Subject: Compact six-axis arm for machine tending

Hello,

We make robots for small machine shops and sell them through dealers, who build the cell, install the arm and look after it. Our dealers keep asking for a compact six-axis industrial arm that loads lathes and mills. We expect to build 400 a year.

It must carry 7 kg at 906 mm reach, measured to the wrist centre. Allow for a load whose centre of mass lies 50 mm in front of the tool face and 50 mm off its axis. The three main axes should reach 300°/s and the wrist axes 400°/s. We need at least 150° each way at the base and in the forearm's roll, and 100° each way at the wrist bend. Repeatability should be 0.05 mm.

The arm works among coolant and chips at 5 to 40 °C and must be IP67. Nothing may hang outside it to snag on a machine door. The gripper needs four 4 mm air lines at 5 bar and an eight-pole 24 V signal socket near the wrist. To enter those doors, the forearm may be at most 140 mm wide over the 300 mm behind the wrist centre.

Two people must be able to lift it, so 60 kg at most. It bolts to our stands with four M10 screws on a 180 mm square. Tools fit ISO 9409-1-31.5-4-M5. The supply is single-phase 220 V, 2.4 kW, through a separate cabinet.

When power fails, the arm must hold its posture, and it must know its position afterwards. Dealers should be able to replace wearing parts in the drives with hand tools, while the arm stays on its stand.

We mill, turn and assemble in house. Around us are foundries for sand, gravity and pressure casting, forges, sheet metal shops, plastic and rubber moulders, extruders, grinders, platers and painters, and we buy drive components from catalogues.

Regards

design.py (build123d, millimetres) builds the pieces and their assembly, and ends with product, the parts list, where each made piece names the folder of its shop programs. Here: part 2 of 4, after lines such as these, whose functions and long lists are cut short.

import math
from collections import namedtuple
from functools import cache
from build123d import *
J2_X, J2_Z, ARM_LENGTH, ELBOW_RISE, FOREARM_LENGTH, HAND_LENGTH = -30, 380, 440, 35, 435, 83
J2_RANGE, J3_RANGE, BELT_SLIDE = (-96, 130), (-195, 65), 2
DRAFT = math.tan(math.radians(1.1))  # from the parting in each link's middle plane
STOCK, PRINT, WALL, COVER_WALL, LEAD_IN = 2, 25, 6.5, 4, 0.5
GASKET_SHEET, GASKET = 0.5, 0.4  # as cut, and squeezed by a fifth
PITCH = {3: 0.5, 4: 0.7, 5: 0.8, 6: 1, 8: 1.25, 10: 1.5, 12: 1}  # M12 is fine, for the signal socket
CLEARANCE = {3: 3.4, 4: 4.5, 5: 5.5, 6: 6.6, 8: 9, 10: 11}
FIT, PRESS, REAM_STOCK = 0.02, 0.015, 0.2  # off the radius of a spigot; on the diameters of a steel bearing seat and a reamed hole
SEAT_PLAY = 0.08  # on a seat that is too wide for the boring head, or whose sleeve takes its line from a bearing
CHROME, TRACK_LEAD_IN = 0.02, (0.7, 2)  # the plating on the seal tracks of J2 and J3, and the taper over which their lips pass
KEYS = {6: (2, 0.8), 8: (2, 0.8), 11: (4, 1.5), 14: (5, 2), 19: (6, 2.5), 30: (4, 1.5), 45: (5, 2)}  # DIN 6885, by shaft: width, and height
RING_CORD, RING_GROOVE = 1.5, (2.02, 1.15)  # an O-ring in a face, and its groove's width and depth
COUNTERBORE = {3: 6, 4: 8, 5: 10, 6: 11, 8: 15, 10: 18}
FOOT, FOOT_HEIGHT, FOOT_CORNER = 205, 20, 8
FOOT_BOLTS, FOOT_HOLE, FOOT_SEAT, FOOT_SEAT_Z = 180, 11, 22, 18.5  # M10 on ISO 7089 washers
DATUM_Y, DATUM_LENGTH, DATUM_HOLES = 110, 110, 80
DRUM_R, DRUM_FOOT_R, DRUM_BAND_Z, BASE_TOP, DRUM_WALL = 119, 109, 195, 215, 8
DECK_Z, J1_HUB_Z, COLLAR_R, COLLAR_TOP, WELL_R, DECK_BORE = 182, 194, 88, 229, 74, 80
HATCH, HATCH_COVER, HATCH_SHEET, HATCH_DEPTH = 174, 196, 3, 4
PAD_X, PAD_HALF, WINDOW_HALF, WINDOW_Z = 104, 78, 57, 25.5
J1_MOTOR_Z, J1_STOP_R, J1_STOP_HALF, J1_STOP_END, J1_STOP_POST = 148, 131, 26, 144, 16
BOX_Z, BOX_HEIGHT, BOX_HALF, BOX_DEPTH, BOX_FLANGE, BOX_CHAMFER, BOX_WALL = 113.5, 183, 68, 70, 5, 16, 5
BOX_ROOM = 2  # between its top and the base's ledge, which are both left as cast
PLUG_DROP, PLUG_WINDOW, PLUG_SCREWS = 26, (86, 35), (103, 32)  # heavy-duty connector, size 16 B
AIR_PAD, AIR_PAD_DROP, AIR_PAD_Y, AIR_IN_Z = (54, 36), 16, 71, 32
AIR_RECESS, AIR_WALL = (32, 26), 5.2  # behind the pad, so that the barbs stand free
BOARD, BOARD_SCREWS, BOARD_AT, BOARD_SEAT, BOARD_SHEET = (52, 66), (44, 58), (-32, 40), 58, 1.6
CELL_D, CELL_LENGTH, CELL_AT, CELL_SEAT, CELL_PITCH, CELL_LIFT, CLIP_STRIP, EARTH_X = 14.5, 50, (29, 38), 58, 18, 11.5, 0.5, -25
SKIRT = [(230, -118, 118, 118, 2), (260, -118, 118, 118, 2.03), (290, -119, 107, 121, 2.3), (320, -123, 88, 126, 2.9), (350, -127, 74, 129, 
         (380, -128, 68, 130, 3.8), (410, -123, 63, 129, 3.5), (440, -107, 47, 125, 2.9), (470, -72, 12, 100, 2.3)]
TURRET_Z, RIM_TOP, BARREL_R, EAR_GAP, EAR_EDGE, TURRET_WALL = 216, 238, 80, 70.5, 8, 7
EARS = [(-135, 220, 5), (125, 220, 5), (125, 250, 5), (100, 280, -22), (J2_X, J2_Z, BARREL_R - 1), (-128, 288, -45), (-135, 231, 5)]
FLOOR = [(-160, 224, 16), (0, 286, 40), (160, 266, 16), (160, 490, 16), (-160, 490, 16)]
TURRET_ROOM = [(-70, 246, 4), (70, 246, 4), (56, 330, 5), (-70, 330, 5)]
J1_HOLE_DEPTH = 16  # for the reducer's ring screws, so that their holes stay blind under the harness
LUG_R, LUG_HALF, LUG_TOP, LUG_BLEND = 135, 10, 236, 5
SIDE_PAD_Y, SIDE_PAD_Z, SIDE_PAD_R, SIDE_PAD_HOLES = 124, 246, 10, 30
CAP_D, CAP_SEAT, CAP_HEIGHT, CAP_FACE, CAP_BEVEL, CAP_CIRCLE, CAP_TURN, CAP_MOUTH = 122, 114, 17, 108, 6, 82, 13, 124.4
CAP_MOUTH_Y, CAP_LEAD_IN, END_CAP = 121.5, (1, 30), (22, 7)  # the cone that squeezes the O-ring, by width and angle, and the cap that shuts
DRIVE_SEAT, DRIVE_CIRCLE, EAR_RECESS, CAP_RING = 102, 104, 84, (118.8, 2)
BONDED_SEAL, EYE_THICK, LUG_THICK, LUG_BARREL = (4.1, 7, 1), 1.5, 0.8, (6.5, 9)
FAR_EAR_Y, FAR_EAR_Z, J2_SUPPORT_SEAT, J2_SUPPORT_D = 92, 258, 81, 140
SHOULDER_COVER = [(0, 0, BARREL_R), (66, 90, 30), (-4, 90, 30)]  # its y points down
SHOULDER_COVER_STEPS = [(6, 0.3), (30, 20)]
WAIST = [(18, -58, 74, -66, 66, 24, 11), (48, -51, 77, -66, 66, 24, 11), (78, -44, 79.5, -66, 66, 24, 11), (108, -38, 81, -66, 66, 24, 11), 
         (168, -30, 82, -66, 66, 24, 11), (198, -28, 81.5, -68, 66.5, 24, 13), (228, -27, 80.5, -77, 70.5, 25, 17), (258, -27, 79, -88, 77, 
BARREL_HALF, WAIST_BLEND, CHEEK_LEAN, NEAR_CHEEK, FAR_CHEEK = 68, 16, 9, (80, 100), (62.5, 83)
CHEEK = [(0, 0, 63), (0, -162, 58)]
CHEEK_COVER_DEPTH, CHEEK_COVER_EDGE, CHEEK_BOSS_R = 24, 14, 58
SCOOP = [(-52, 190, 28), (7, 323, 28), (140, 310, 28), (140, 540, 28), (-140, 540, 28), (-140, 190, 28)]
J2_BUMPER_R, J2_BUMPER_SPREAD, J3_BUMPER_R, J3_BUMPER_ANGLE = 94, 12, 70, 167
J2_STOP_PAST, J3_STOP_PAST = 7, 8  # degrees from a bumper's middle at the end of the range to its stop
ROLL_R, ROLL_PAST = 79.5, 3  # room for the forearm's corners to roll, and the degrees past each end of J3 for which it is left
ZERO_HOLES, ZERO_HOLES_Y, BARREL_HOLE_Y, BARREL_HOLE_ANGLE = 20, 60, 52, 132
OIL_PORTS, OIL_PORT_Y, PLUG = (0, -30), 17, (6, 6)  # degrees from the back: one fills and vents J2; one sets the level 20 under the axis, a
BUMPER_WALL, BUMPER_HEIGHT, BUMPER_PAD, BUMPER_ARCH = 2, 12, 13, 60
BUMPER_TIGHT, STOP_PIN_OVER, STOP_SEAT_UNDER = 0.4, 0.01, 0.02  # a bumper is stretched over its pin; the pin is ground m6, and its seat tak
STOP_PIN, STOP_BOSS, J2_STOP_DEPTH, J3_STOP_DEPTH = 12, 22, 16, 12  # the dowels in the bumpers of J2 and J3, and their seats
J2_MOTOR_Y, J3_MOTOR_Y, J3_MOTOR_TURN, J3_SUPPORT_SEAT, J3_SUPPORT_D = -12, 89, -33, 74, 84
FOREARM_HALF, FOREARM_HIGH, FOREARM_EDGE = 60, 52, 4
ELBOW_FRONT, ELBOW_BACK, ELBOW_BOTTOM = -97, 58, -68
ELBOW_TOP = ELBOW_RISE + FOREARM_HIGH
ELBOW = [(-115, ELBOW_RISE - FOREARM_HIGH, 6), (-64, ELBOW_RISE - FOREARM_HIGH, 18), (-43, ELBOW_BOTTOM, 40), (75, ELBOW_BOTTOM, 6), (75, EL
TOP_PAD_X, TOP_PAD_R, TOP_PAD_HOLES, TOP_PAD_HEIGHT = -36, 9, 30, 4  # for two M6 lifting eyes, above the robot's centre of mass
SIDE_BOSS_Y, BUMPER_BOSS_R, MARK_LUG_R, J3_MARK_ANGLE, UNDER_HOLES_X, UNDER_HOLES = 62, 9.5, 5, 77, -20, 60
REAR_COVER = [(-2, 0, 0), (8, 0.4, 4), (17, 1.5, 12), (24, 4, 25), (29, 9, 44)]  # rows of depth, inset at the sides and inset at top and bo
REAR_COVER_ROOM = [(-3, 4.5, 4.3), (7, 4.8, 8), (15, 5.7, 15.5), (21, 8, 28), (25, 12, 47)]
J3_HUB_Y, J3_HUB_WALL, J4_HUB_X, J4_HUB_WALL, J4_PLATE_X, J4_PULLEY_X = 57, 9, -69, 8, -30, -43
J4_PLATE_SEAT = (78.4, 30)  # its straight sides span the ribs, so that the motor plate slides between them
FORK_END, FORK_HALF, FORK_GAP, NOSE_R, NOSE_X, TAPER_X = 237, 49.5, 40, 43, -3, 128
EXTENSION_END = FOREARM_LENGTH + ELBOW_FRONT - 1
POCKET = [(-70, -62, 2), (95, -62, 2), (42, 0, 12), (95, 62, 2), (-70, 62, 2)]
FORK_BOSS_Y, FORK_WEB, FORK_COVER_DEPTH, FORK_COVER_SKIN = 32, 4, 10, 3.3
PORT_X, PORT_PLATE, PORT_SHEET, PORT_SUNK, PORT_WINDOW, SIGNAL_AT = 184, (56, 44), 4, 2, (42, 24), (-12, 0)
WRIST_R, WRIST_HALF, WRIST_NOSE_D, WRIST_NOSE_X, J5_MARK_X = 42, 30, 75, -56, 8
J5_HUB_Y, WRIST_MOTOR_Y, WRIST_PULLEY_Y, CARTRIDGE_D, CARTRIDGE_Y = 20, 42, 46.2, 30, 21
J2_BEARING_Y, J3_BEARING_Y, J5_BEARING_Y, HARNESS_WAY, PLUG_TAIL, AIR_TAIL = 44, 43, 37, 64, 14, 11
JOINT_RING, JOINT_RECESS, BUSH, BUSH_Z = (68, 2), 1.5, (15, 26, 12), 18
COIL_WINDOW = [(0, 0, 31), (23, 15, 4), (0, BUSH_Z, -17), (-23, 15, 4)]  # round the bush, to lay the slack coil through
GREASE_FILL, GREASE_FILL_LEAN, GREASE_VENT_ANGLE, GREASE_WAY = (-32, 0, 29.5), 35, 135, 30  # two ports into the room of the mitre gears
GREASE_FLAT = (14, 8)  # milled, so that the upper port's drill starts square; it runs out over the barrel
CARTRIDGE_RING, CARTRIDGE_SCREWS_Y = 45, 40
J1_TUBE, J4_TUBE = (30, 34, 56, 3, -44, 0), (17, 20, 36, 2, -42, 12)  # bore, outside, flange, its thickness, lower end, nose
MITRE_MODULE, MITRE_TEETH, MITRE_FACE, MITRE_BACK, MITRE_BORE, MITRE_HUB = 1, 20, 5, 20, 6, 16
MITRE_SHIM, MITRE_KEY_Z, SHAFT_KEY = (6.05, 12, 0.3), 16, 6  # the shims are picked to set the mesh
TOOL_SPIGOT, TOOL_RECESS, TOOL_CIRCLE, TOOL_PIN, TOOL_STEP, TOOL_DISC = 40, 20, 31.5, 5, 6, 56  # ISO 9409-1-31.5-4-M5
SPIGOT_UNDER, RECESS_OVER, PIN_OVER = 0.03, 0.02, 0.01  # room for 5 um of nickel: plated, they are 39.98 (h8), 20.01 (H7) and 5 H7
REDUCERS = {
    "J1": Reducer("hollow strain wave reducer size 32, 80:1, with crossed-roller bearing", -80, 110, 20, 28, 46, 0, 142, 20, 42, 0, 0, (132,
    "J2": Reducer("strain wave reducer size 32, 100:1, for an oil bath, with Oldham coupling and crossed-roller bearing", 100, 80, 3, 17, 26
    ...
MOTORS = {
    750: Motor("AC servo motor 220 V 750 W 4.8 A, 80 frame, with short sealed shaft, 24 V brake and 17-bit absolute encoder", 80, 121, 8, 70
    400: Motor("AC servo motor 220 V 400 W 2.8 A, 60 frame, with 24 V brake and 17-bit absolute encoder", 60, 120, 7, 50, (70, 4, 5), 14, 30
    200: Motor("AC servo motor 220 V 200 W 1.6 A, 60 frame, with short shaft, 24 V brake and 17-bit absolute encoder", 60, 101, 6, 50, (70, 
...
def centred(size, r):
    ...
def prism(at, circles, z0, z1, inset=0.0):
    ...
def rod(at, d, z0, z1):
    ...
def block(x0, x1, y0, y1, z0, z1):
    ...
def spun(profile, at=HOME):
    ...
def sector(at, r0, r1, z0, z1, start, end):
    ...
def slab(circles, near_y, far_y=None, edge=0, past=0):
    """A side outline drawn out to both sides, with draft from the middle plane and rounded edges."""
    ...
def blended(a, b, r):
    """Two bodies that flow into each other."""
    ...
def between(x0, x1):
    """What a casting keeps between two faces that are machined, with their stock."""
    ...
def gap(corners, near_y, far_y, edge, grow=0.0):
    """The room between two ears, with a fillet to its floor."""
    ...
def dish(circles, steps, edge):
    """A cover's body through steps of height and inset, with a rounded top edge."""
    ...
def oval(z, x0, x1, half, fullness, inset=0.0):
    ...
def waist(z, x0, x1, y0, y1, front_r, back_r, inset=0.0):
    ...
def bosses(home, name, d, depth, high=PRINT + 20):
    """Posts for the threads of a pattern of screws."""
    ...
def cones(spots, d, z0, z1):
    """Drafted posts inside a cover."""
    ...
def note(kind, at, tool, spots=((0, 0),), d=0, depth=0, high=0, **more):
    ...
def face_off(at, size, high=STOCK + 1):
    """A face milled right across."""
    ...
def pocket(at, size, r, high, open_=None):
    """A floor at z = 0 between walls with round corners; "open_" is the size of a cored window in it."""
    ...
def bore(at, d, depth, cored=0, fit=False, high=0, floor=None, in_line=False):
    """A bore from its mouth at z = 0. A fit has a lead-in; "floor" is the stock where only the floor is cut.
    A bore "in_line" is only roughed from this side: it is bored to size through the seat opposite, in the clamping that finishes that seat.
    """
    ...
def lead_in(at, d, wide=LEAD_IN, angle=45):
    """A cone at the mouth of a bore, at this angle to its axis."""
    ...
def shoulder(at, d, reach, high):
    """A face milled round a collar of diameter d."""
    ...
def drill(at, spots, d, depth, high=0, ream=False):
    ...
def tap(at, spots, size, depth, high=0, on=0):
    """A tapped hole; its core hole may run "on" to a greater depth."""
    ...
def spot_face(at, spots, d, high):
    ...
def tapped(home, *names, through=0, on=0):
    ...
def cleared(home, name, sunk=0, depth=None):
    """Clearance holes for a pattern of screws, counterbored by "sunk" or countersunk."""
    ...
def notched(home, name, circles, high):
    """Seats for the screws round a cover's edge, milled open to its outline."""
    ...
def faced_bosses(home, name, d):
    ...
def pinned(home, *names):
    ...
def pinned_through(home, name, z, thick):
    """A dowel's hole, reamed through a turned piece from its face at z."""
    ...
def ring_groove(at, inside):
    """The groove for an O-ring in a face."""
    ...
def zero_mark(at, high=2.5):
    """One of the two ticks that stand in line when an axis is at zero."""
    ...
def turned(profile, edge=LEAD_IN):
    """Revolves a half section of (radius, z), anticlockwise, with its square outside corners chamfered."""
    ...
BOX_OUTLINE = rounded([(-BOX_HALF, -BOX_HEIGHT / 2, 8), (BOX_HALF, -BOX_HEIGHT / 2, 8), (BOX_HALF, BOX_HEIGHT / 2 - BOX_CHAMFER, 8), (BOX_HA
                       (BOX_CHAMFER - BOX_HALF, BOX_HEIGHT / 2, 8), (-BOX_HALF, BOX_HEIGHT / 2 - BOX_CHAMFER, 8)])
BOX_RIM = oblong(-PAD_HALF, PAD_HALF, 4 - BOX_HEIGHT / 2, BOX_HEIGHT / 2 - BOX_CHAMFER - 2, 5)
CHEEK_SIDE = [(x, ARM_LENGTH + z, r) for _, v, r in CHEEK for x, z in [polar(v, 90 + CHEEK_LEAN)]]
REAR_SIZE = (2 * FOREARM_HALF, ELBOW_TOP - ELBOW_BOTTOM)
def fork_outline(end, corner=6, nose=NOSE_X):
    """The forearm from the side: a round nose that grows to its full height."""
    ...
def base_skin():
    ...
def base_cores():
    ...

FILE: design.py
def make_base():
    seal, hub = SEALS["J1"], REDUCERS["J1"].hub_d
    with BuildPart() as base:
        add(base_skin())
        add(base_cores(), mode=Mode.SUBTRACT)
        drill(below(0, 0, DECK_Z), CLAMP_SPOTS, CLEARANCE[6], J1_HUB_Z + 4 - DECK_Z, STOCK)  # to clamp it for milling
        face_off(below(0, 0, 0), (FOOT + 2, 2 * DATUM_Y + 6), high=5)
        bore(below(0, 0, 0), HATCH_COVER + 1, HATCH_DEPTH, cored=HATCH)
        drill(below(0, 0, 0), grid(FOOT_BOLTS, FOOT_BOLTS), FOOT_HOLE, FOOT_HEIGHT + 2)
        spot_face(below(0, 0, DECK_Z), SCREWS["J1 hub screw"].spots, COUNTERBORE[6], STOCK + 0.5)
        spot_face(below(48, 0, J1_MOTOR_Z + PLATES["J1 motor plate"].sheet), grid(16, 96), 22, STOCK + 0.5)
        spot_face(BRACKET_AT, [(0, 0)], 28, STOCK + 0.5)
        tapped(HOME, "Hatch screw", "J1 plate screw", "Base bracket screw")
        face_off(up(COLLAR_TOP), (2 * COLLAR_R + 6, 2 * COLLAR_R + 6))
        shoulder(up(BASE_TOP) * Rot(0, 0, 180), 2 * COLLAR_R, DRUM_R + 1.5, COLLAR_TOP - BASE_TOP + 1)
        shoulder(J1_STOP_AT, J1_STOP_POST, J1_STOP_HALF + 5, BUMPER_HEIGHT + 1)
        bore(up(COLLAR_TOP), seal[1], seal[2], cored=2 * WELL_R, fit=True)
        bore(up(J1_HUB_Z + 3), hub, 3, cored=DECK_BORE, fit=True)
        drill(up(J1_HUB_Z), SCREWS["J1 hub screw"].spots, CLEARANCE[6], J1_HUB_Z - DECK_Z + 0.5)
        pinned(HOME, "J1 hub pin")
        pocket(rear(PAD_X, 0, BOX_Z - 10), (2 * PAD_HALF + 24, BOX_HEIGHT + 20 + 2 * BOX_ROOM), 10, STOCK + 2.5, open_=(2 * WINDOW_HALF, 140))
        tapped(HOME, "Box screw")
        for side in (near, far):  # datum faces for setting the base square
            at = side(0, DATUM_Y, FOOT_HEIGHT / 2)
            face_off(at, (DATUM_LENGTH + 4, FOOT_HEIGHT + 6))
            tap(at, grid(DATUM_HOLES, 0), 8, 10)
            drill(at, [(0, 0)], 6, 8, ream=True)
            for x, _ in grid(FOOT_BOLTS, 0):  # seats for the washers of the floor bolts
                pocket(side(x, (FOOT_BOLTS - FOOT_SEAT) / 2, FOOT_SEAT_Z + 7), (FOOT_SEAT + 13, 14), 6.5, (FOOT - FOOT_BOLTS + FOOT_SEAT) / 2 + 1)
        zero_mark(near(0, DRUM_R, BASE_TOP))
    return base.part


@cache
def box_skin():
    lean = (BOX_DEPTH + STOCK) * DRAFT
    with BuildPart() as skin:
        add(dish(BOX_OUTLINE, [(-STOCK, 0), (BOX_DEPTH, lean)], 4))
        add(dish(BOX_RIM, [(-STOCK, 0), (BOX_FLANGE + STOCK, 0.2)], 1))
        add(Pos(0, -PLUG_DROP) * dish(centred((PLUG_SCREWS[0] + 14, PLUG_SCREWS[1] + 15), 5), [(BOX_DEPTH - 2, 0), (BOX_DEPTH + 2 * STOCK, 0.3)], 0.5))
        add(dish(oblong(-AIR_PAD_Y - STOCK - 0.7, 4 - BOX_HALF, -AIR_PAD_DROP - AIR_PAD[1] / 2, AIR_PAD[1] / 2 - AIR_PAD_DROP, 4), [(1, 0), (AIR_PAD[0] + 1, 1.1)], 2))
    return skin.part


def box_room():
    with BuildPart() as room:
        add(dish(BOX_OUTLINE, [(-STOCK - 1, BOX_WALL), (BOX_DEPTH - BOX_WALL, BOX_WALL + (BOX_DEPTH + STOCK) * DRAFT)], 1.2))
        add(prism(BOX_AT.inverse() * AIR_IN_AT, centred(AIR_RECESS, 5), -AIR_WALL - 8, -AIR_WALL))
        add(cones([(BOARD_AT[0] + x, BOARD_AT[1] + y) for x, y in grid(*BOARD_SCREWS)], 7.5, BOARD_SEAT - STOCK, BOX_DEPTH), mode=Mode.SUBTRACT)
        add(cones([(x, y - PLUG_DROP) for x, y in grid(*PLUG_SCREWS)], 9, BOX_DEPTH - 10, BOX_DEPTH), mode=Mode.SUBTRACT)
        add(Pos(*CELL_AT) * FLIP * dish(oblong(EARTH_X - 5, CELL_PITCH / 2 + 5, -5, 5, 4), [(-BOX_DEPTH, 0), (STOCK - CELL_SEAT, 0.5)], 0.5), mode=Mode.SUBTRACT)
    return room.part


def make_connector_box():
    with BuildPart() as box:
        add(box_skin())
        add(box_room(), mode=Mode.SUBTRACT)
        face_off(FLIP, (2 * PAD_HALF + 2, BOX_HEIGHT + 2))
        faced_bosses(BOX_AT, "Board screw", 10)
        pocket(BOX_AT.inverse() * CELLS_AT * Pos((EARTH_X + CELL_PITCH / 2) / 2, 0), (CELL_PITCH / 2 - EARTH_X + 14, 14), 6, STOCK + 0.5)
        tapped(BOX_AT, "Clip screw", "Box earth screw")
        drill(FLIP, [(x, -y) for x, y in BOX_SPOTS], CLEARANCE[4], BOX_FLANGE + STOCK + 0.5)
        seat = BOX_AT.inverse() * PLUG_AT
        face_off(seat, (PLUG_SCREWS[0] + 16, PLUG_SCREWS[1] + 16))
        pocket(seat * up(-BOX_WALL - STOCK - 0.5), PLUG_WINDOW, 5, BOX_WALL + STOCK + 0.5)
        tapped(BOX_AT, "Connector screw")
        spot_face(up(BOX_FLANGE), BOX_SPOTS, COUNTERBORE[4], STOCK + 0.5)
        air = BOX_AT.inverse() * AIR_IN_AT
        pocket(air * Pos(6, 0), (AIR_PAD[0] + 4, AIR_PAD[1] + 14), 5, STOCK + 1)
        tap(air, AIR_IN_SPOTS, 5, AIR_WALL + 3)
    return box.part


@cache
def turret_skin():
    skirt, ears = Solid.make_loft([oval(*row) for row in SKIRT]), slab(EARS, 135)
    with BuildPart() as skin:
        add(skirt & ears)
        fillet(new_edges(skirt, ears, combined=skin.part), EAR_EDGE)
        add(spun([(0, TURRET_Z - 6), (DRUM_R, TURRET_Z - 6), (DRUM_R, RIM_TOP), (DRUM_R - 4, RIM_TOP + 6), (0, RIM_TOP + 6)]) & ears)
        add(far(0, 0, 0) * dish(oblong(-150, 150, -J2_Z - 100, -FAR_EAR_Z, 5), [(FAR_EAR_Y + STOCK, 1), (145, 0)], 0), mode=Mode.SUBTRACT)
        add(slab(oblong(-LUG_R, 8 - DRUM_R, TURRET_Z - 2, LUG_TOP, 3), LUG_HALF, edge=2))
        blend, root = LUG_HALF + LUG_BLEND, -math.sqrt((DRUM_R + LUG_BLEND) ** 2 - (LUG_HALF + LUG_BLEND) ** 2)
        add(block(root, 8 - DRUM_R, 0.5 - blend, blend - 0.5, TURRET_Z - 2, LUG_TOP - 2).cut(*(rod(Pos(root, y), 2 * LUG_BLEND, 0, RIM_TOP) for y in (-blend, blend))))
        for side in (near, far):  # pads for the zeroing tool and the shipping brackets
            add(side(0, 0, SIDE_PAD_Z) * dish([(x, 0, SIDE_PAD_R + 0.5) for x, _ in grid(SIDE_PAD_HOLES, 0)], [(100, 0), (SIDE_PAD_Y + STOCK, 0.6)], 1))
    return skin.part


@cache
def turret_cores():
    ear, out = ARM_AT * near(0, 0, 0), ARM_AT * far(0, 0, 0)
    stop = J2_BUMPER_SPREAD + J2_STOP_PAST
    with BuildPart() as slot:
        add(gap(FLOOR, EAR_GAP, EAR_GAP, 12))
        add(rod(ear, 2 * BARREL_R - 16, 0, EAR_RECESS))
        add(sector(ear, J2_BUMPER_R - 10, J2_BUMPER_R + 11, 0, BARREL_HALF + BUMPER_HEIGHT + 2, 90 + J2_RANGE[0] - stop, 90 + J2_RANGE[1] + stop))
        add(rod(ear, REDUCERS["J2"].hub_d - 2 * STOCK, 0, DRIVE_SEAT + 5))
        add(rod(ear, CAP_D - 2 * STOCK, DRIVE_SEAT + STOCK, CAP_SEAT + CAP_HEIGHT + PRINT))
    with BuildPart() as room:
        add(Solid.make_loft([oval(*row, inset=TURRET_WALL + 1) for row in SKIRT[:5]]))
        add(prism(near(0, 0, 0), rounded(TURRET_ROOM), -FAR_EAR_Y + 8, 130), mode=Mode.INTERSECT)
        add(rod(ear, 2 * J2_BUMPER_R + 36, 0, 140), mode=Mode.SUBTRACT)
        add(prism(out, SHOULDER_COVER, 60, FAR_EAR_Y + PRINT, WALL))
        add(gap(FLOOR, EAR_GAP, EAR_GAP, 12, TURRET_WALL), mode=Mode.SUBTRACT)
        add(spun([(58, 240), (74, 240), (74, 254), (58, 254)]), mode=Mode.SUBTRACT)
        add(rod(out, J2_SUPPORT_D + 8, 60, J2_SUPPORT_SEAT + STOCK), mode=Mode.SUBTRACT)
        add(bosses(HOME, "Shoulder cover screw", 11, 40, STOCK), mode=Mode.SUBTRACT)
        add(bosses(HOME, "Eye tie screw", 10, 10, STOCK) + bosses(HOME, "Turret earth screw", 10, 10, STOCK), mode=Mode.SUBTRACT)
        add(prism(near(0, 0, SIDE_PAD_Z), [(x, 0, 8) for x, _ in grid(SIDE_PAD_HOLES, 0)], 104, 130), mode=Mode.SUBTRACT)
        add(rod(out, BEARINGS["6824"][0] - 2 * STOCK, EAR_GAP, FAR_EAR_Y + 5))
        add(spun([(0, TURRET_Z - PRINT), (DRUM_R - 8, TURRET_Z - PRINT), (DRUM_R - 8, COLLAR_TOP + 3), (17, COLLAR_TOP + 3), (17, 255), (0, 255)]))
    return [slot.part, room.part]


def make_turret():
    ring_d, seat = REDUCERS["J1"].flange_d, J1_HUB_Z + REDUCERS["J1"].flange_to
    with BuildPart() as turret:
        add(turret_skin())
        for core in turret_cores():
            add(core, mode=Mode.SUBTRACT)
        face_off(below(-8, 0, TURRET_Z), (DRUM_R + LUG_R + 4, 2 * DRUM_R + 4), high=6)
        bore(below(0, 0, COLLAR_TOP + 3), ring_d + SEAT_PLAY, seat - COLLAR_TOP - 3, cored=34, fit=True)
        bore(below(0, 0, seat), J1_TUBE[2] + 0.4, J1_TUBE[3], cored=34)
        tapped(HOME, "J1 ring screw", on=J1_HOLE_DEPTH)
        bore(ARM_AT * near(0, CAP_SEAT + CAP_HEIGHT, 0), CAP_D, CAP_SEAT + CAP_HEIGHT - DRIVE_SEAT, cored=REDUCERS["J2"].hub_d - 2 * STOCK, floor=STOCK)
        bore(ARM_AT * near(0, CAP_MOUTH_Y, 0), CAP_MOUTH, 0, cored=CAP_D, high=CAP_SEAT + CAP_HEIGHT - CAP_MOUTH_Y)
        lead_in(ARM_AT * near(0, CAP_MOUTH_Y, 0), CAP_D, *CAP_LEAD_IN)
        bore(ARM_AT * near(0, DRIVE_SEAT, 0), REDUCERS["J2"].hub_d, DRIVE_SEAT - EAR_RECESS + 1, cored=REDUCERS["J2"].hub_d - 2 * STOCK, fit=True, in_line=True)
        tapped(HOME, "Drive flange screw")
        pinned(HOME, "J1 case pin", "Drive flange pin")
        zero_mark(near(0, DRUM_R, TURRET_Z))
        zero_mark(ARM_AT * Pos(0, -EAR_GAP - 5, BARREL_R))
        for side in (near, far):
            at = side(0, SIDE_PAD_Y, SIDE_PAD_Z)
            pocket(at, (SIDE_PAD_HOLES + 32, 2 * SIDE_PAD_R + 4), 10, STOCK + 0.5)
            tap(at, grid(SIDE_PAD_HOLES, 0), 6, 10)
        pocket(far(-5, FAR_EAR_Y, FAR_EAR_Z + 110.2), (260, 218), 12, STOCK + 0.5)
        bore(J2_SUPPORT_AT * up(FAR_EAR_Y - J2_SUPPORT_SEAT), J2_SUPPORT_D + 0.6, FAR_EAR_Y - J2_SUPPORT_SEAT, cored=BEARINGS["6824"][0] - 2 * STOCK)
        bore(J2_SUPPORT_AT, BEARINGS["6824"][0] + SEAT_PLAY, J2_SUPPORT_SEAT - EAR_GAP + 1, cored=BEARINGS["6824"][0] - 2 * STOCK, fit=True)
        tapped(HOME, "Shoulder support screw", "Shoulder cover screw")
        for name in ("Eye tie screw", "Turret earth screw"):
            faced_bosses(HOME, name, 12)
    return turret.part


def cover_room(hollow, spots, post_d):
    """The inside of a cover, which leaves posts for its screws."""
    with BuildPart() as room:
        add(hollow)
        add(cones(spots, post_d, -STOCK - 2, hollow.bounding_box().max.Z + 1), mode=Mode.SUBTRACT)
    return room.part


def shoulder_cover_skin():
    return dish(SHOULDER_COVER, [(-STOCK, 0), *SHOULDER_COVER_STEPS], 8)


def shoulder_cover_room():
    (step, lean), (depth, inset) = SHOULDER_COVER_STEPS
    return cover_room(dish(SHOULDER_COVER, [(-STOCK - 1, 4.5), (step - 1, lean + 4.5), (depth - COVER_WALL, inset + 2.5)], 4), SHOULDER_SPOTS, 12)


def make_shoulder_cover():
    with BuildPart() as cover:
        add(shoulder_cover_skin())
        add(shoulder_cover_room(), mode=Mode.SUBTRACT)
        face_off(FLIP * Pos(8, -20), (180, 204))
        screws = SCREWS["Shoulder cover screw"]
        drill(FLIP, [(x, -y) for x, y in screws.spots], CLEARANCE[4], screws.grip + 11)
        notched(SHOULDER_COVER_AT, "Shoulder cover screw", SHOULDER_COVER, 16)
    return cover.part


@cache
def arm_skin():
    end, crown = BARREL_HALF + 25, BARREL_R + 1
    barrel = spun([(0, -end), (crown - end * DRAFT, -end), (crown, 0), (crown - end * DRAFT, end), (0, end)], near(0, 0, 0))
    cheeks = slab(CHEEK_SIDE, NEAR_CHEEK[1] + STOCK, FAR_CHEEK[1] + STOCK, past=25)
    with BuildPart() as skin:
        add(blended(blended(Solid.make_loft([waist(*row) for row in WAIST]), barrel, WAIST_BLEND), cheeks, WAIST_BLEND))
        add([block(-150, 150, -NEAR_CHEEK[1] - STOCK, FAR_CHEEK[1] + STOCK, 150, 550).fuse(block(-150, 150, -BARREL_HALF - STOCK, BARREL_HALF + STOCK, -100, 150))], mode=Mode.INTERSECT)
        pad = [(*J2_STOPS[0], BUMPER_PAD), (0, J2_BUMPER_R + BUMPER_PAD - BUMPER_ARCH, BUMPER_ARCH), (*J2_STOPS[1], BUMPER_PAD)]
        add(near(0, 0, 0) * dish([*pad, (-24, 66, 8), (24, 66, 8)], [(58, 0), (BARREL_HALF + STOCK - 0.5, 0.5)], 0.5))
    return skin.part


def roll_room(grow=0.0):
    """What the forearm's corners sweep as it rolls, at both ends of J3."""
    r, start = ROLL_R + grow, -ELBOW_FRONT - 3 - grow / 2
    return [spun([(0, start - 14), (r - 22, start - 14), (r, start), (r, 250), (0, 250)], near(0, 0, ARM_LENGTH) * Rot(0, 0, angle) * front(0, ELBOW_RISE, 0))
            for angle in (J3_RANGE[0] - ROLL_PAST, J3_RANGE[1] + ROLL_PAST)]


@cache
def arm_cores():
    barrel, elbow = near(0, 0, 0), near(0, 0, ARM_LENGTH)
    motor, seat, bearing = -J2_MOTOR_Y - STOCK, BARREL_HALF - REDUCERS["J2"].flange_to + STOCK, BEARINGS["6824"][1] / 2
    stops = (J3_BUMPER_ANGLE + J3_RANGE[1] + J3_STOP_PAST, J3_BUMPER_ANGLE + 360 + J3_RANGE[0] - J3_STOP_PAST)
    with BuildPart() as slot:
        add(gap(SCOOP, NEAR_CHEEK[0], FAR_CHEEK[0], 20))
        add(roll_room())
        add(rod(elbow, 2 * CHEEK_BOSS_R, FAR_CHEEK[0], NEAR_CHEEK[0] + 1), mode=Mode.SUBTRACT)
        add(sector(elbow, 50, J3_BUMPER_R + 7, FAR_CHEEK[0] + 2, NEAR_CHEEK[0] + 1, *stops), mode=Mode.SUBTRACT)
    with BuildPart() as room:
        add(Solid.make_loft([waist(*row, inset=WALL) for row in WAIST], ruled=True))
        add([rod(barrel, 2 * BARREL_R - 1, 4, 80), rod(barrel, 2 * BARREL_R + 3, -80, -42)], mode=Mode.SUBTRACT)
        add(prism(barrel, CHEEK_SIDE, -FAR_CHEEK[1] - PRINT, NEAR_CHEEK[1] + PRINT, WALL))
        add(gap(SCOOP, NEAR_CHEEK[0], FAR_CHEEK[0], 20, WALL), mode=Mode.SUBTRACT)
        add(roll_room(WALL - 1), mode=Mode.SUBTRACT)
        add(rod(elbow, J3_SUPPORT_D + 8, -J3_SUPPORT_SEAT - STOCK, 0), mode=Mode.SUBTRACT)
        for name, depth in (("Near cheek screw", 18), ("Far cheek screw", 18), ("Near cheek post screw", 18), ("Far cheek post screw", 18)):
            add(bosses(ARM_AT, name, 11, depth, STOCK), mode=Mode.SUBTRACT)
        add(bosses(ARM_AT, "Harness guide screw", 10, 12, STOCK), mode=Mode.SUBTRACT)
        for x, z in J2_STOPS:  # bosses for the stop pins, which run down into the barrel
            add(prism(barrel, [(x, z, STOP_BOSS / 2), (x, z - STOP_BOSS, STOP_BOSS / 2)], BARREL_HALF - J2_STOP_DEPTH - 7, BARREL_HALF), mode=Mode.SUBTRACT)
        for x, y in PLATES["J3 motor plate"].slots:
            add(prism(ARM_AT.inverse() * PLATE_AT["J3"], [(x, y, 5), (x * 1.3, y, 6)], -14, STOCK), mode=Mode.SUBTRACT)
        add(rod(elbow, REDUCERS["J3"].body_d - 2 * STOCK, FAR_CHEEK[0], NEAR_CHEEK[1]))
        add(rod(elbow, BEARINGS["6812"][0] - 2 * STOCK, -FAR_CHEEK[1], -FAR_CHEEK[0]))
        add(spun([(0, -BARREL_HALF - PRINT), (bearing - STOCK, -BARREL_HALF - PRINT), (bearing - STOCK, -46), (bearing - 4, -46), (bearing - 4, 4), (52, 4), (52, motor), (33, motor), (33, seat),
                  (REDUCERS["J2"].flange_d / 2 - STOCK, seat), (REDUCERS["J2"].flange_d / 2 - STOCK, BARREL_HALF + PRINT), (0, BARREL_HALF + PRINT)], barrel))
    return [slot.part, room.part]


def make_lower_arm():
    j2, j3, home = REDUCERS["J2"], REDUCERS["J3"], ARM_AT.inverse()
    with BuildPart() as arm:
        add(arm_skin())
        for core in arm_cores():
            add(core, mode=Mode.SUBTRACT)
        face_off(near(0, BARREL_HALF, 15), (2 * BARREL_R + 4, 2 * BARREL_R + 34))
        bore(near(0, BARREL_HALF, 0), j2.flange_d + 0.6, j2.flange_to, cored=66, fit=True, floor=STOCK)
        lead_in(near(0, BARREL_HALF - j2.flange_to, 0), MOTORS[750].pilot)
        face_off(near(12, NEAR_CHEEK[1], ARM_LENGTH - 78), (156, 290))
        bore(near(0, NEAR_CHEEK[1], ARM_LENGTH), j3.flange_d + 0.6, NEAR_CHEEK[1] - J3_HUB_Y - j3.flange_from, cored=j3.body_d - 2 * STOCK)
        bore(near(0, J3_HUB_Y + j3.flange_from, ARM_LENGTH), j3.body_d, j3.flange_from - 3, cored=j3.body_d - 2 * STOCK, fit=True)
        pocket(home * PLATE_AT["J3"] * Pos(0, 12), (98, 48), 6, STOCK + 0.5, open_=(60, 48))
        tapped(ARM_AT, "J2 ring screw", "J3 ring screw", "J3 plate screw", "Near cheek screw", "Near cheek post screw")
        drill(home * J2_STOP_AT, J2_STOPS, STOP_PIN - STOP_SEAT_UNDER, J2_STOP_DEPTH, ream=True)
        pinned(ARM_AT, "J2 case pin", "J3 case pin")
        zero_mark(near(0, BARREL_HALF, BARREL_R + 8))
        face_off(far(0, BARREL_HALF, 10), (2 * BARREL_R + 4, 2 * BARREL_R + 24))
        bore(far(0, BARREL_HALF, 0), SEATS["6824"], BEARINGS["6824"][2] + SEALS["J2"][2], cored=BEARINGS["6824"][1] - 8, fit=True)
        bore(far(0, J2_MOTOR_Y, 0), 108, 0, cored=66, high=9)
        bore(far(0, J2_MOTOR_Y, 0), MOTORS[750].pilot + 2 * RING_GROOVE[0], RING_GROOVE[1], cored=66)
        # One bore, cut with the bearing's seat, centres the reducer's spigot and the motor's pilot
        bore(far(0, J2_MOTOR_Y - RING_GROOVE[1], 0), MOTORS[750].pilot, 12, cored=66, fit=True, high=RING_GROOVE[1])
        face_off(far(12, FAR_CHEEK[1], ARM_LENGTH - 78), (156, 290))
        bore(home * J3_SUPPORT_AT, J3_SUPPORT_D + 1, 0, cored=BEARINGS["6812"][0] - 2 * STOCK, high=STOCK + 0.5)
        bore(home * J3_SUPPORT_AT, BEARINGS["6812"][0] + SEAT_PLAY, J3_SUPPORT_SEAT - FAR_CHEEK[0] + 1, cored=BEARINGS["6812"][0] - 2 * STOCK, fit=True, in_line=True)
        tapped(ARM_AT, "J2 motor screw", through=BARREL_HALF - j2.flange_to + J2_MOTOR_Y + STOCK)
        tapped(ARM_AT, "Elbow support screw", "Far cheek screw", "Far cheek post screw")
        faced_bosses(ARM_AT, "Harness guide screw", 12)
        x, z = polar(CHEEK_BOSS_R, J3_MARK_ANGLE)
        zero_mark(Pos(x, -FAR_CHEEK[0] - 5, ARM_LENGTH + z))
        tap(front(1 - BARREL_R, -ZERO_HOLES_Y, 0), grid(0, ZERO_HOLES), 4, 5, high=2)  # for the zeroing tool
        tap(near(0, BARREL_HOLE_Y, 0) * Rot(0, 0, BARREL_HOLE_ANGLE) * rear(BARREL_R - 1, 0, 0), [(0, 0)], 4, 5, high=2)
        for at in OIL_PORT_AT:
            tap(home * at, [(0, 0)], PLUG[0], PLUG[1] + 2, high=1.5, on=BARREL_R - MOTORS[750].pilot / 2 + 1)
    return arm.part


def cheek_cover_skin():
    return dish(CHEEK, [(-STOCK, 0), (CHEEK_COVER_DEPTH, 0.8)], CHEEK_COVER_EDGE)


def cheek_cover_room():
    return cover_room(dish(CHEEK, [(-STOCK - 1, COVER_WALL), (CHEEK_COVER_DEPTH - COVER_WALL, COVER_WALL + 0.7)], CHEEK_COVER_EDGE - COVER_WALL), CHEEK_SPOTS + CHEEK_POSTS, 11)


def make_cheek_cover():
    with BuildPart() as cover:
        add(cheek_cover_skin())
        add(cheek_cover_room(), mode=Mode.SUBTRACT)
        face_off(FLIP * Pos(0, 78), (130, 288))
        notched(NEAR_CHEEK_AT, "Near cheek screw", CHEEK, 16)
        cleared(NEAR_CHEEK_AT, "Near cheek screw")
        cleared(NEAR_CHEEK_AT, "Near cheek post screw")
    return cover.part

@cache
def elbow_skin():
    with BuildPart() as skin:
        add(slab(rounded(ELBOW), FOREARM_HALF, edge=FOREARM_EDGE))
        add(between(ELBOW_FRONT, ELBOW_BACK), mode=Mode.INTERSECT)
        add(Pos(TOP_PAD_X, 0, ELBOW_TOP) * dish([(0, y, TOP_PAD_R) for _, y in grid(0, TOP_PAD_HOLES)], [(-2, 0), (TOP_PAD_HEIGHT + STOCK, 0.3)], 0.5))
        for r, angle in ((BUMPER_BOSS_R, J3_BUMPER_ANGLE), (MARK_LUG_R, J3_MARK_ANGLE)):
            add(near(0, 0, 0) * Pos(*polar(J3_BUMPER_R, angle), FOREARM_HALF - 1) * Solid.make_cone(r + 0.5, r, SIDE_BOSS_Y + STOCK - FOREARM_HALF + 0.5))
    return skin.part


@cache
def elbow_cores():
    j4, axis, bearing = rear(0, 0, ELBOW_RISE), far(0, 0, 0), BEARINGS["6812"]
    inside, back = FOREARM_HALF - 6, J4_HUB_X + J4_HUB_WALL + STOCK
    with BuildPart() as room:
        add(prism(near(0, 0, 0), rounded([(x + (PRINT if x > 0 else 0), z, r + 4 * (r < 10)) for x, z, r in ELBOW]), -inside, inside, 6))
        add(block(-150, back, -80, 80, -100, 100), mode=Mode.SUBTRACT)
        add([rod(axis, bearing[1] + 14, 40, 70), rod(axis, REDUCERS["J3"].hub_d + 14, -70, J3_HUB_WALL + STOCK - J3_HUB_Y)], mode=Mode.SUBTRACT)
        add(bosses(ELBOW_AT, "Rear cover screw", 13, 16, PRINT + 30), mode=Mode.SUBTRACT)
        for s in (-1, 1):  # ribs that carry the J4 motor plate
            add(prism(rear(0, s * 42, ELBOW_RISE - BELTS["J4"].centres), centred((36, 10), 4), J4_PLATE_X - 14, J4_PLATE_X + STOCK), mode=Mode.SUBTRACT)
        add(prism(ELBOW_AT.inverse() * CLAMP_AT, oblong(-22, 22, -4.5, 12, 4), -26, STOCK), mode=Mode.SUBTRACT)  # takes the clamp's screw and the lifting eyes
        add(rod(ELBOW_AT.inverse() * BUMPER_AT[2], STOP_BOSS, -J3_STOP_DEPTH - 6, -3), mode=Mode.SUBTRACT)
        add(prism(Pos(UNDER_HOLES_X, 0, ELBOW_BOTTOM), [(0, y, 5) for _, y in grid(0, UNDER_HOLES)], 3, 8.5), mode=Mode.SUBTRACT)
        add(spun([(0, ELBOW_FRONT - PRINT), (47, ELBOW_FRONT - PRINT), (47, J4_HUB_X - 3), (25, J4_HUB_X - 3), (25, back + 2), (0, back + 2)], j4))
        add(rod(axis, bearing[1] - 8, 38, FOREARM_HALF + PRINT))
    return [room.part]


def make_elbow_housing():
    bearing, seal, home = BEARINGS["6812"], SEALS["J4"], ELBOW_AT.inverse()
    with BuildPart() as elbow:
        add(elbow_skin())
        add(elbow_cores(), mode=Mode.SUBTRACT)
        face_off(rear(ELBOW_BACK, 0, (ELBOW_TOP + ELBOW_BOTTOM) / 2), (REAR_SIZE[0] + 4, REAR_SIZE[1] + 6), high=4)
        bore(rear(J4_HUB_X + J4_HUB_WALL, 0, ELBOW_RISE), REDUCERS["J4"].hub_d - 1.6, 0, cored=50, high=STOCK + 0.5)
        pocket(rear(J4_PLATE_X, 0, ELBOW_RISE - BELTS["J4"].centres), J4_PLATE_SEAT, 10, STOCK + 0.5)
        pocket(home * CLAMP_AT * Pos(0, -4.5), (56, 21), 10, STOCK + 0.5)
        tapped(ELBOW_AT, "Rear cover screw", "J4 plate screw", "Harness clamp screw")
        face_off(front(ELBOW_FRONT, 0, ELBOW_RISE), (REAR_SIZE[0] + 4, 2 * FOREARM_HIGH + 6), high=4)
        bore(front(ELBOW_FRONT, 0, ELBOW_RISE), seal[1], seal[2], cored=94, fit=True)
        bore(front(J4_HUB_X - 3, 0, ELBOW_RISE), REDUCERS["J4"].hub_d, 3, cored=50, fit=True)
        drill(front(J4_HUB_X, 0, ELBOW_RISE), SCREWS["J4 hub screw"].spots, CLEARANCE[3], J4_HUB_WALL + 0.5)
        bore(far(0, FOREARM_HALF, 0), SEATS["6812"], bearing[2] + SEALS["J3"][2], cored=bearing[1] - 8, fit=True)
        bore(far(0, J3_HUB_WALL - J3_HUB_Y, 0), 57, 0, high=STOCK + 0.5)
        bore(near(0, FOREARM_HALF, 0), REDUCERS["J3"].hub_d, FOREARM_HALF - J3_HUB_Y, fit=True)
        drill(near(0, J3_HUB_Y, 0), SCREWS["J3 hub screw"].spots, CLEARANCE[8], J3_HUB_WALL + 0.5)
        pinned(ELBOW_AT, "J3 hub pin", "J4 hub pin")
        spot_face(near(0, SIDE_BOSS_Y, 0), [polar(J3_BUMPER_R, angle) for angle in (J3_BUMPER_ANGLE, J3_MARK_ANGLE)], 2 * BUMPER_BOSS_R + 3, STOCK)
        drill(home * J3_STOP_AT, J3_STOPS, STOP_PIN - STOP_SEAT_UNDER, J3_STOP_DEPTH, ream=True)
        zero_mark(near(0, SIDE_BOSS_Y, 0) * Rot(0, 0, J3_MARK_ANGLE - 90) * Pos(0, J3_BUMPER_R))
        pad = Pos(TOP_PAD_X, 0, ELBOW_TOP + TOP_PAD_HEIGHT)
        face_off(pad, (2 * TOP_PAD_R + 2, TOP_PAD_HOLES + 2 * TOP_PAD_R + 2))
        tap(pad, grid(0, TOP_PAD_HOLES), 6, 13)
        zero_mark(Pos(ELBOW_FRONT, 0, ELBOW_TOP + 1) * Rot(0, 0, 90))
        tap(below(UNDER_HOLES_X, 0, ELBOW_BOTTOM), grid(0, UNDER_HOLES), 3, 4.5, high=1.5)
    return elbow.part


def rear_cover_skin(rows=REAR_COVER, r=FOREARM_EDGE):
    return Solid.make_loft([up(z) * outline(centred((REAR_SIZE[0] - 2 * a, REAR_SIZE[1] + 1 - 2 * b), r + max(z, 0) / 5)) for z, a, b in rows])


def rear_cover_room():
    return cover_room(rear_cover_skin(REAR_COVER_ROOM, 3), REAR_SPOTS, 14)


def make_rear_cover():
    with BuildPart() as cover:
        add(rear_cover_skin())
        add(rear_cover_room(), mode=Mode.SUBTRACT)
        face_off(FLIP, (REAR_SIZE[0] + 4, REAR_SIZE[1] + 4))
        cleared(REAR_COVER_AT, "Rear cover screw", sunk=14)
    return cover.part


@cache
def extension_skin():
    with BuildPart() as skin:
        add(slab(oblong(FORK_END - 20, EXTENSION_END + 20, -FOREARM_HIGH, FOREARM_HIGH, 6), FOREARM_HALF, edge=FOREARM_EDGE))
        add(between(FORK_END, EXTENSION_END), mode=Mode.INTERSECT)
    return skin.part


@cache
def extension_cores():
    with BuildPart() as room:
        add(prism(rear(0, 0, 0), centred((2 * FOREARM_HALF - 12, 2 * FOREARM_HIGH - 10), 5), FORK_END + 11, EXTENSION_END - 16))
        fillet(room.edges().group_by(Axis.X)[0] + room.edges().group_by(Axis.X)[-1], 3)
        for y, z in SCREWS["Extension screw"].spots:  # columns that the screws clamp through
            add(prism(rear(0, 0, 0), [(y, z, 7), (y, 1.3 * z, 8)], FORK_END, EXTENSION_END), mode=Mode.SUBTRACT)
        add(rod(rear(0, 0, BUSH_Z), BUSH[1] + 8, FORK_END, FORK_END + BUSH[2] + 4), mode=Mode.SUBTRACT)
        add([rod(rear(0, 0, BUSH_Z), BUSH[1] - 2 * STOCK, FORK_END - 2 * PRINT, FORK_END + 20), prism(rear(0, 0, 0), COIL_WINDOW, FORK_END - 2 * PRINT, FORK_END + 20)])
        add(rod(rear(0, 0, 0), J4_TUBE[1] + 6, EXTENSION_END - 20, EXTENSION_END + PRINT))
    return [room.part]


def make_extension():
    size, j4 = (2 * FOREARM_HALF + 4, 2 * FOREARM_HIGH + 6), REDUCERS["J4"]
    half_way = SCREWS["Extension screw"].grip / 2 + 1
    with BuildPart() as extension:
        add(extension_skin())
        add(extension_cores(), mode=Mode.SUBTRACT)
        face_off(front(FORK_END, 0, 0), size, high=4)
        drill(front(FORK_END, 0, 0), SCREWS["Extension screw"].spots, CLEARANCE[6], half_way)
        bore(front(FORK_END, 0, 0), JOINT_RING[0] + 2 * JOINT_RING[1], JOINT_RECESS)
        bore(WRIST_AT.inverse() * BUSH_AT * FLIP, BUSH[1], BUSH[2], cored=BUSH[1] - 2 * STOCK)
        drill(front(FORK_END, 0, 0), FORK_DOWELS, DOWEL[0], DOWEL[1] / 2 + 0.5, ream=True)
        face_off(rear(EXTENSION_END, 0, 0), size, high=4)
        bore(rear(EXTENSION_END, 0, 0), j4.flange_d, 3, cored=20, fit=True)
        bore(rear(EXTENSION_END - 3, 0, 0), J4_TUBE[2] + 0.4, J4_TUBE[3], cored=20)
        tapped(WRIST_AT, "J4 ring screw")
        pinned(WRIST_AT, "J4 case pin")
        cleared(WRIST_AT, "Extension screw", sunk=10, depth=half_way)
        zero_mark(Pos(EXTENSION_END, 0, FOREARM_HIGH + 1) * Rot(0, 0, 90))
    return extension.part


@cache
def fork_skin():
    with BuildPart() as skin:
        add(slab(fork_outline(FORK_END + 20), FORK_HALF + STOCK))
        add(between(-80, FORK_END), mode=Mode.INTERSECT)
        add(bosses(WRIST_AT, "Lead clip screw", 10, 7, STOCK))
    return skin.part


@cache
def fork_cores():
    axis, reach = near(0, 0, 0), FORK_HALF + PRINT
    with BuildPart() as slot:
        add(prism(axis, rounded(POCKET), -FORK_GAP, FORK_GAP))
        add([rod(axis, 2 * NOSE_R - 2, FORK_BOSS_Y, FORK_HALF), rod(axis, 2 * NOSE_R - 2, -FORK_HALF, -FORK_BOSS_Y)], mode=Mode.SUBTRACT)
    with BuildPart() as room:
        add(prism(axis, fork_outline(FORK_END - 11, 9, 0), -reach, reach, 6))
        add(prism(axis, rounded(POCKET), -FORK_GAP - FORK_WEB, FORK_GAP + FORK_WEB, -5), mode=Mode.SUBTRACT)
        add(rod(axis, 2 * NOSE_R - 8, -FORK_HALF + 3, 0), mode=Mode.SUBTRACT)
        for name in ("Near fork screw", "Far fork screw"):
            add(bosses(WRIST_AT, name, 8.4, 11, STOCK), mode=Mode.SUBTRACT)
        for side in (near, far):  # posts for the covers and ribs for the motor plates
            for x, z in FORK_POSTS:
                add(prism(side(0, 0, 0), [(x, z, 4.5), (x - 6, z * 2.1, 4.5)], FORK_GAP - 1, FORK_HALF + STOCK), mode=Mode.SUBTRACT)
        for j in ("J5", "J6"):
            for x, y in PLATES[PLATE_OF[j]].slots:
                add(prism(WRIST_AT.inverse() * PLATE_AT[j], [(x, y, 5), (x * 1.7, y, 7)], -12, STOCK), mode=Mode.SUBTRACT)
        add(prism(Pos(PORT_X, 0, FOREARM_HIGH), centred(PORT_PLATE, 4), -12, 0), mode=Mode.SUBTRACT)
        add(bosses(WRIST_AT, "Lead clip screw", 10, 14, STOCK), mode=Mode.SUBTRACT)  # keeps the clips' threads blind
        add(rod(axis, REDUCERS["J5"].body_d - 2 * STOCK, FORK_BOSS_Y, reach))
        add(rod(axis, SEALS["J5 far"][1] - 2 * STOCK, -reach, -FORK_BOSS_Y))
        add(rod(rear(0, 0, 0), HARNESS_WAY, FORK_END - 30, FORK_END + PRINT))
    return [slot.part, room.part]


def make_fork():
    j5, seal, home = REDUCERS["J5"], SEALS["J5 far"], WRIST_AT.inverse()
    with BuildPart() as fork:
        add(fork_skin())
        for core in fork_cores():
            add(core, mode=Mode.SUBTRACT)
        for side, j in ((near, "J5"), (far, "J6")):
            face_off(side((FORK_END + NOSE_X - NOSE_R) / 2, FORK_HALF, 0), (FORK_END - NOSE_X + NOSE_R + 8, 2 * FOREARM_HIGH + 4))
            pocket(home * PLATE_AT[j], (74, 24), 6, STOCK + 0.5, open_=(44, 24))
        bore(near(0, FORK_HALF, 0), j5.flange_d + 0.4, FORK_HALF - J5_HUB_Y - j5.flange_from, cored=j5.body_d - 2 * STOCK)
        bore(near(0, J5_HUB_Y + j5.flange_from, 0), j5.body_d, J5_HUB_Y + j5.flange_from - FORK_BOSS_Y + 1, cored=j5.body_d - 2 * STOCK, fit=True, in_line=True)
        bore(far(0, FORK_HALF - 3, 0), SEATS["6810"], FORK_HALF - 3 - J5_BEARING_Y, cored=seal[1] - 2 * STOCK, fit=True)
        bore(far(0, J5_BEARING_Y, 0), seal[1], J5_BEARING_Y - FORK_BOSS_Y + 1, cored=seal[1] - 2 * STOCK, fit=True)
        pinned(WRIST_AT, "J5 case pin")
        tapped(WRIST_AT, "J5 ring screw", "J5 plate screw", "J6 plate screw", "Near fork screw", "Far fork screw", "Near fork post screw", "Far fork post screw")
        face_off(rear(FORK_END, 0, 0), (2 * FORK_HALF + 4, 2 * FOREARM_HIGH + 6), high=4)
        tapped(WRIST_AT, "Extension screw")
        drill(rear(FORK_END, 0, 0), FORK_DOWELS, DOWEL[0], DOWEL[1] / 2, ream=True)
        port = Pos(PORT_X, 0, FOREARM_HIGH - PORT_SUNK)
        pocket(port, [v + 1 for v in PORT_PLATE], 5, PORT_SUNK + 1.5)
        pocket(port * up(-10.5), PORT_WINDOW, 5, 10.5)
        tapped(WRIST_AT, "Port plate screw")
        faced_bosses(WRIST_AT, "Lead clip screw", 12)
        zero_mark(Pos(J5_MARK_X, -FORK_BOSS_Y - 5, NOSE_R - 1.5), 4)
    return fork.part


def fork_cover_skin():
    return dish(fork_outline(FORK_END - GASKET), [(-STOCK, 0), (FORK_COVER_DEPTH, 0.3)], FOREARM_EDGE)


def fork_cover_room():
    return cover_room(dish(fork_outline(FORK_END - GASKET), [(-STOCK - 1, 3.6), (FORK_COVER_DEPTH - FORK_COVER_SKIN, 3.9)], 1.5), FORK_SPOTS + FORK_POSTS, 9.4)


def make_fork_cover():
    with BuildPart() as cover:
        add(fork_cover_skin())
        add(fork_cover_room(), mode=Mode.SUBTRACT)
        face_off(FLIP * Pos((FORK_END + NOSE_X - NOSE_R) / 2, 0), (FORK_END - NOSE_X + NOSE_R + 4, 2 * FOREARM_HIGH + 4))
        notched(NEAR_FORK_AT, "Near fork screw", fork_outline(FORK_END - GASKET), 6)
        cleared(NEAR_FORK_AT, "Near fork screw")
        cleared(NEAR_FORK_AT, "Near fork post screw")
    return cover.part


@cache
def wrist_skin():
    end = WRIST_HALF + STOCK
    with BuildPart() as skin:
        add(spun([(0, 14), (27, 14), (WRIST_NOSE_D / 2 - 2, 32), (WRIST_NOSE_D / 2, 42), (WRIST_NOSE_D / 2, 70), (0, 70)], front(0, 0, 0)))
        add(between(WRIST_NOSE_X, 60), mode=Mode.INTERSECT)
        add(spun([(0, -end), (WRIST_R - end * DRAFT, -end), (WRIST_R, 0), (WRIST_R - end * DRAFT, end), (0, end)], near(0, 0, 0)))
    return skin.part


@cache
def wrist_cores():
    tail = REDUCERS["J6"].tail_d / 2 - STOCK
    with BuildPart() as room:
        add(rod(far(0, 0, 0), CARTRIDGE_D - 2 * STOCK, SCREWS["J5 hub screw"].grip + STOCK - J5_HUB_Y, WRIST_HALF + PRINT))
        add(spun([(0, 0), (9, 0), (9, 33), (tail, 33), (tail, PRINT - WRIST_NOSE_X), (0, PRINT - WRIST_NOSE_X)], front(0, 0, 0)))
    return [room.part]


def make_wrist_body():
    j5, j6, seal = REDUCERS["J5"], REDUCERS["J6"], SEALS["J5"]
    with BuildPart() as wrist:
        add(wrist_skin())
        add(wrist_cores(), mode=Mode.SUBTRACT)
        for side in (near, far):
            bore(side(0, WRIST_HALF, 0), 2 * NOSE_R + 3, 0, high=8)
        bore(near(0, WRIST_HALF, 0), seal[1], seal[2], fit=True)
        bore(near(0, WRIST_HALF - seal[2], 0), j5.body_d + 2, WRIST_HALF - seal[2] - J5_HUB_Y - 1.5)
        bore(near(0, J5_HUB_Y + 1.5, 0), j5.hub_d, 1.5, fit=True)
        bore(far(0, WRIST_HALF, 0), CARTRIDGE_D, WRIST_HALF + J5_HUB_Y - SCREWS["J5 hub screw"].grip, fit=True)
        cleared(WRIST_AT, "J5 hub screw")
        tapped(WRIST_AT, "Cartridge screw")
        ring_groove(far(0, WRIST_HALF, 0), CARTRIDGE_RING)
        face_off(front(WRIST_NOSE_X, 0, 0), (WRIST_NOSE_D + 4, WRIST_NOSE_D + 4), high=4)
        bore(front(WRIST_NOSE_X, 0, 0), j6.tail_d, j6.tail_to - j6.flange_to + 1, fit=True)
        bore(front(WRIST_NOSE_X + j6.tail_to - j6.flange_to + 1, 0, 0), 22.4, 23)
        tapped(WRIST_AT, "J6 ring screw")
        pinned(WRIST_AT, "J5 hub pin", "J6 case pin")
        zero_mark(Pos(J5_MARK_X, 5 - WRIST_HALF, WRIST_R - 1.2))
        zero_mark(Pos(WRIST_NOSE_X + 5, 0, WRIST_NOSE_D / 2) * Rot(0, 0, 90))
        fill, vent = (WRIST_AT.inverse() * at for at in GREASE_PORT_AT)
        pocket(fill * Pos((GREASE_FLAT[0] - GREASE_FLAT[1]) / 2, 0), GREASE_FLAT, 3.5, 14)
        for at, high in ((fill, 0), (vent, 1.5)):
            tap(at, [(0, 0)], PLUG[0], PLUG[1] + 2, high=high, on=GREASE_WAY)
    return wrist.part


# Turned pieces
def make_drive_flange():
    """Couples the J2 reducer's hub to the near ear."""
    j2, seat, face = REDUCERS["J2"], DRIVE_SEAT - BARREL_HALF, CAP_SEAT - BARREL_HALF
    floor, spigot = SCREWS["J2 hub screw"].grip, j2.hub_d / 2 - FIT
    with BuildPart() as flange:
        turned([(9, -2), (j2.hub_bore / 2 - FIT, -2), (j2.hub_bore / 2 - FIT, 0), (spigot, 0), (spigot, seat), (CAP_D / 2 - 1, seat), (CAP_D / 2 - 1, face), (36.5, face), (36.5, floor),
                (END_CAP[0] / 2, floor), (END_CAP[0] / 2, floor - END_CAP[1]), (9, floor - END_CAP[1])])
        cleared(DRIVE_AT, "J2 hub screw")
        cleared(DRIVE_AT, "Drive flange screw", sunk=7)
        tapped(DRIVE_AT, "Cap screw")
        pinned_through(DRIVE_AT, "J2 hub pin", floor, floor)
        pinned_through(DRIVE_AT, "Drive flange pin", face, face - seat)
    return flange.part


def make_shoulder_cap():
    r, cord = CAP_D / 2 - 0.15, CAP_RING[1]
    with BuildPart() as cap:
        turned([(0, CAP_HEIGHT - 5), (34, CAP_HEIGHT - 5), (34, 0), (r, 0), (r, CAP_HEIGHT - CAP_BEVEL), (CAP_FACE / 2, CAP_HEIGHT), (0, CAP_HEIGHT)])
        note("groove", HOME, spun([(CAP_RING[0] / 2, 1.5), (r + 1, 1.5), (r + 1, 1.5 + 1.4 * cord), (CAP_RING[0] / 2, 1.5 + 1.4 * cord)]), d=CAP_RING[0], depth=1.5, high=1.5 + 1.4 * cord)
        screws = SCREWS["Cap screw"]
        seat = screws.grip - BONDED_SEAL[2]
        spot_face(up(seat), screws.spots, COUNTERBORE[4], CAP_HEIGHT - seat)
        drill(up(seat), screws.spots[::2], CLEARANCE[4], seat + 0.5)
        tap(up(seat), screws.spots[1::2], 5, seat + 2 * PITCH[5])  # the M4 pass through; two M5 jack the cap out
    return cap.part


def support(at, screws, bearing, wall, flange_d, length, bell):
    """A flanged sleeve in a far ear: it carries the second bearing and lets the harness through its bell mouth.

    Its journal, on which the lip seal runs, is plunge ground and hard chromed, and is drawn at its plated size.
    """
    r, flange, (under, taper) = BEARINGS[bearing][0] / 2, SCREWS[screws].grip, TRACK_LEAD_IN
    with BuildPart() as sleeve:
        turned([(r - wall, -length), (r - under, -length), (r, taper - length), (r, 0), (flange_d / 2, 0), (flange_d / 2, flange), (r - wall + bell, flange), (r - wall, 0)], 0.8)
        cleared(at, screws)
    return sleeve.part


def make_shoulder_support():
    return support(J2_SUPPORT_AT, "Shoulder support screw", "6824", 3, J2_SUPPORT_D, J2_SUPPORT_SEAT - J2_BEARING_Y, 4)


def make_elbow_support():
    return support(J3_SUPPORT_AT, "Elbow support screw", "6812", 4, J3_SUPPORT_D, J3_SUPPORT_SEAT - J3_BEARING_Y, 4)


def cable_tube(sizes, j):
    """Keeps the harness off a reducer's fast hollow shaft; both mouths are flared."""
    (inside, outside, flange, thick, end, nose), top = sizes, REDUCERS[j].flange_to
    r, back = inside / 2, top + thick
    mouth = [(r + 3, back), (r + 3, back + nose), (r + 2, back + nose), (r, back + nose - 4)] if nose else [(r + 1, back), (r, back - 2)]
    with BuildPart() as tube:
        turned([(r, end + 2), (r + 0.7, end), (outside / 2, end), (outside / 2, top), (flange / 2, top), (flange / 2, back), *mouth], 0.3)
    return tube.part


def make_j1_tube():
    return cable_tube(J1_TUBE, "J1")


def make_j4_tube():
    return cable_tube(J4_TUBE, "J4")


def make_cartridge():
    """The far journal of the wrist, with the two bearings of the J6 cross shaft."""
    seat, width, journal, spigot, inner = BEARINGS["688"][1] - PRESS, BEARINGS["688"][2], BEARINGS["6810"][0] / 2, (CARTRIDGE_D - SEAT_PLAY) / 2, CARTRIDGE_Y + 1
    track = SEALS["J5 far"][0] / 2
    with BuildPart() as cartridge:
        turned([(seat / 2, CARTRIDGE_Y), (spigot, CARTRIDGE_Y), (spigot, WRIST_HALF), (track, WRIST_HALF), (track, J5_BEARING_Y), (journal, J5_BEARING_Y), (journal, WRIST_PULLEY_Y),
                (seat / 2, WRIST_PULLEY_Y), (seat / 2, WRIST_PULLEY_Y - width), (7, WRIST_PULLEY_Y - width), (7, inner + width), (seat / 2, inner + width)], 0.3)
        cleared(CARTRIDGE_AT, "Cartridge screw", sunk=WRIST_PULLEY_Y - CARTRIDGE_SCREWS_Y)
    return cartridge.part


def make_cross_shaft():
    """Carries J6 along the J5 axis, from the belt to the mitre gears."""
    r, toe, end = BEARINGS["688"][0] / 2, MITRE_BORE / 2, WRIST_PULLEY_Y + PULLEYS["Wrist input pulley"].width - 0.3
    collar = MITRE_BACK + MITRE_SHIM[2]
    with BuildPart() as shaft:
        turned([(0, 8), (toe - FIT / 2, 8), (toe - FIT / 2, collar), (r + 1.2, collar), (r + 1.2, CARTRIDGE_Y + 1), (r, CARTRIDGE_Y + 1), (r, end), (0, end)], 0.3)
        for d, z in KEY_SEATS:
            wide = KEYS[d][0]
            pocket(rear(seat_radius(d) - wide, 0, z), (wide + 0.02, SHAFT_KEY + 0.02), wide / 2 + 0.005, wide - 0.5)
    return shaft.part


def make_tool_flange():
    pilot, top, spigot, recess = REDUCERS["J6"].hub_bore / 2 - FIT, 2 * TOOL_STEP, (TOOL_SPIGOT - SPIGOT_UNDER) / 2, (TOOL_RECESS + RECESS_OVER) / 2
    with BuildPart() as flange:
        turned([(0, -2), (pilot, -2), (pilot, 0), (TOOL_DISC / 2, 0), (TOOL_DISC / 2, TOOL_STEP), (spigot, TOOL_STEP), (spigot, top), (recess, top), (recess, TOOL_STEP), (0, TOOL_STEP)])
        cleared(TOOL_AT, "J6 hub screw", sunk=3.4)
        tap(up(top), ring(TOOL_CIRCLE, 4), 5, 8)
        drill(up(top), [(0, -TOOL_CIRCLE / 2)], TOOL_PIN + PIN_OVER, 6, ream=True)
        pinned_through(TOOL_AT, "J6 hub pin", TOOL_STEP, TOOL_STEP)
        zero_mark(Pos(0, -TOOL_DISC / 2, TOOL_STEP), 1)
    return flange.part


# Plates and sheet
def make_port_plate():
    with BuildPart() as plate:
        with BuildSketch():
            RectangleRounded(*PORT_PLATE, 4.5)
        extrude(amount=PORT_SHEET)
        cleared(PORT_AT, "Port plate screw")
        tap(up(PORT_SHEET), AIR_SPOTS, 5, PORT_SHEET + 2 * PITCH[5])
        tap(up(PORT_SHEET), [SIGNAL_AT], 12, PORT_SHEET + 2 * PITCH[12])
    return plate.part


def make_hatch():
    with BuildPart() as hatch:
        with BuildSketch():
            Circle(HATCH_COVER / 2)
        extrude(amount=HATCH_SHEET)
        cleared(HATCH_AT, "Hatch screw")
    return hatch.part
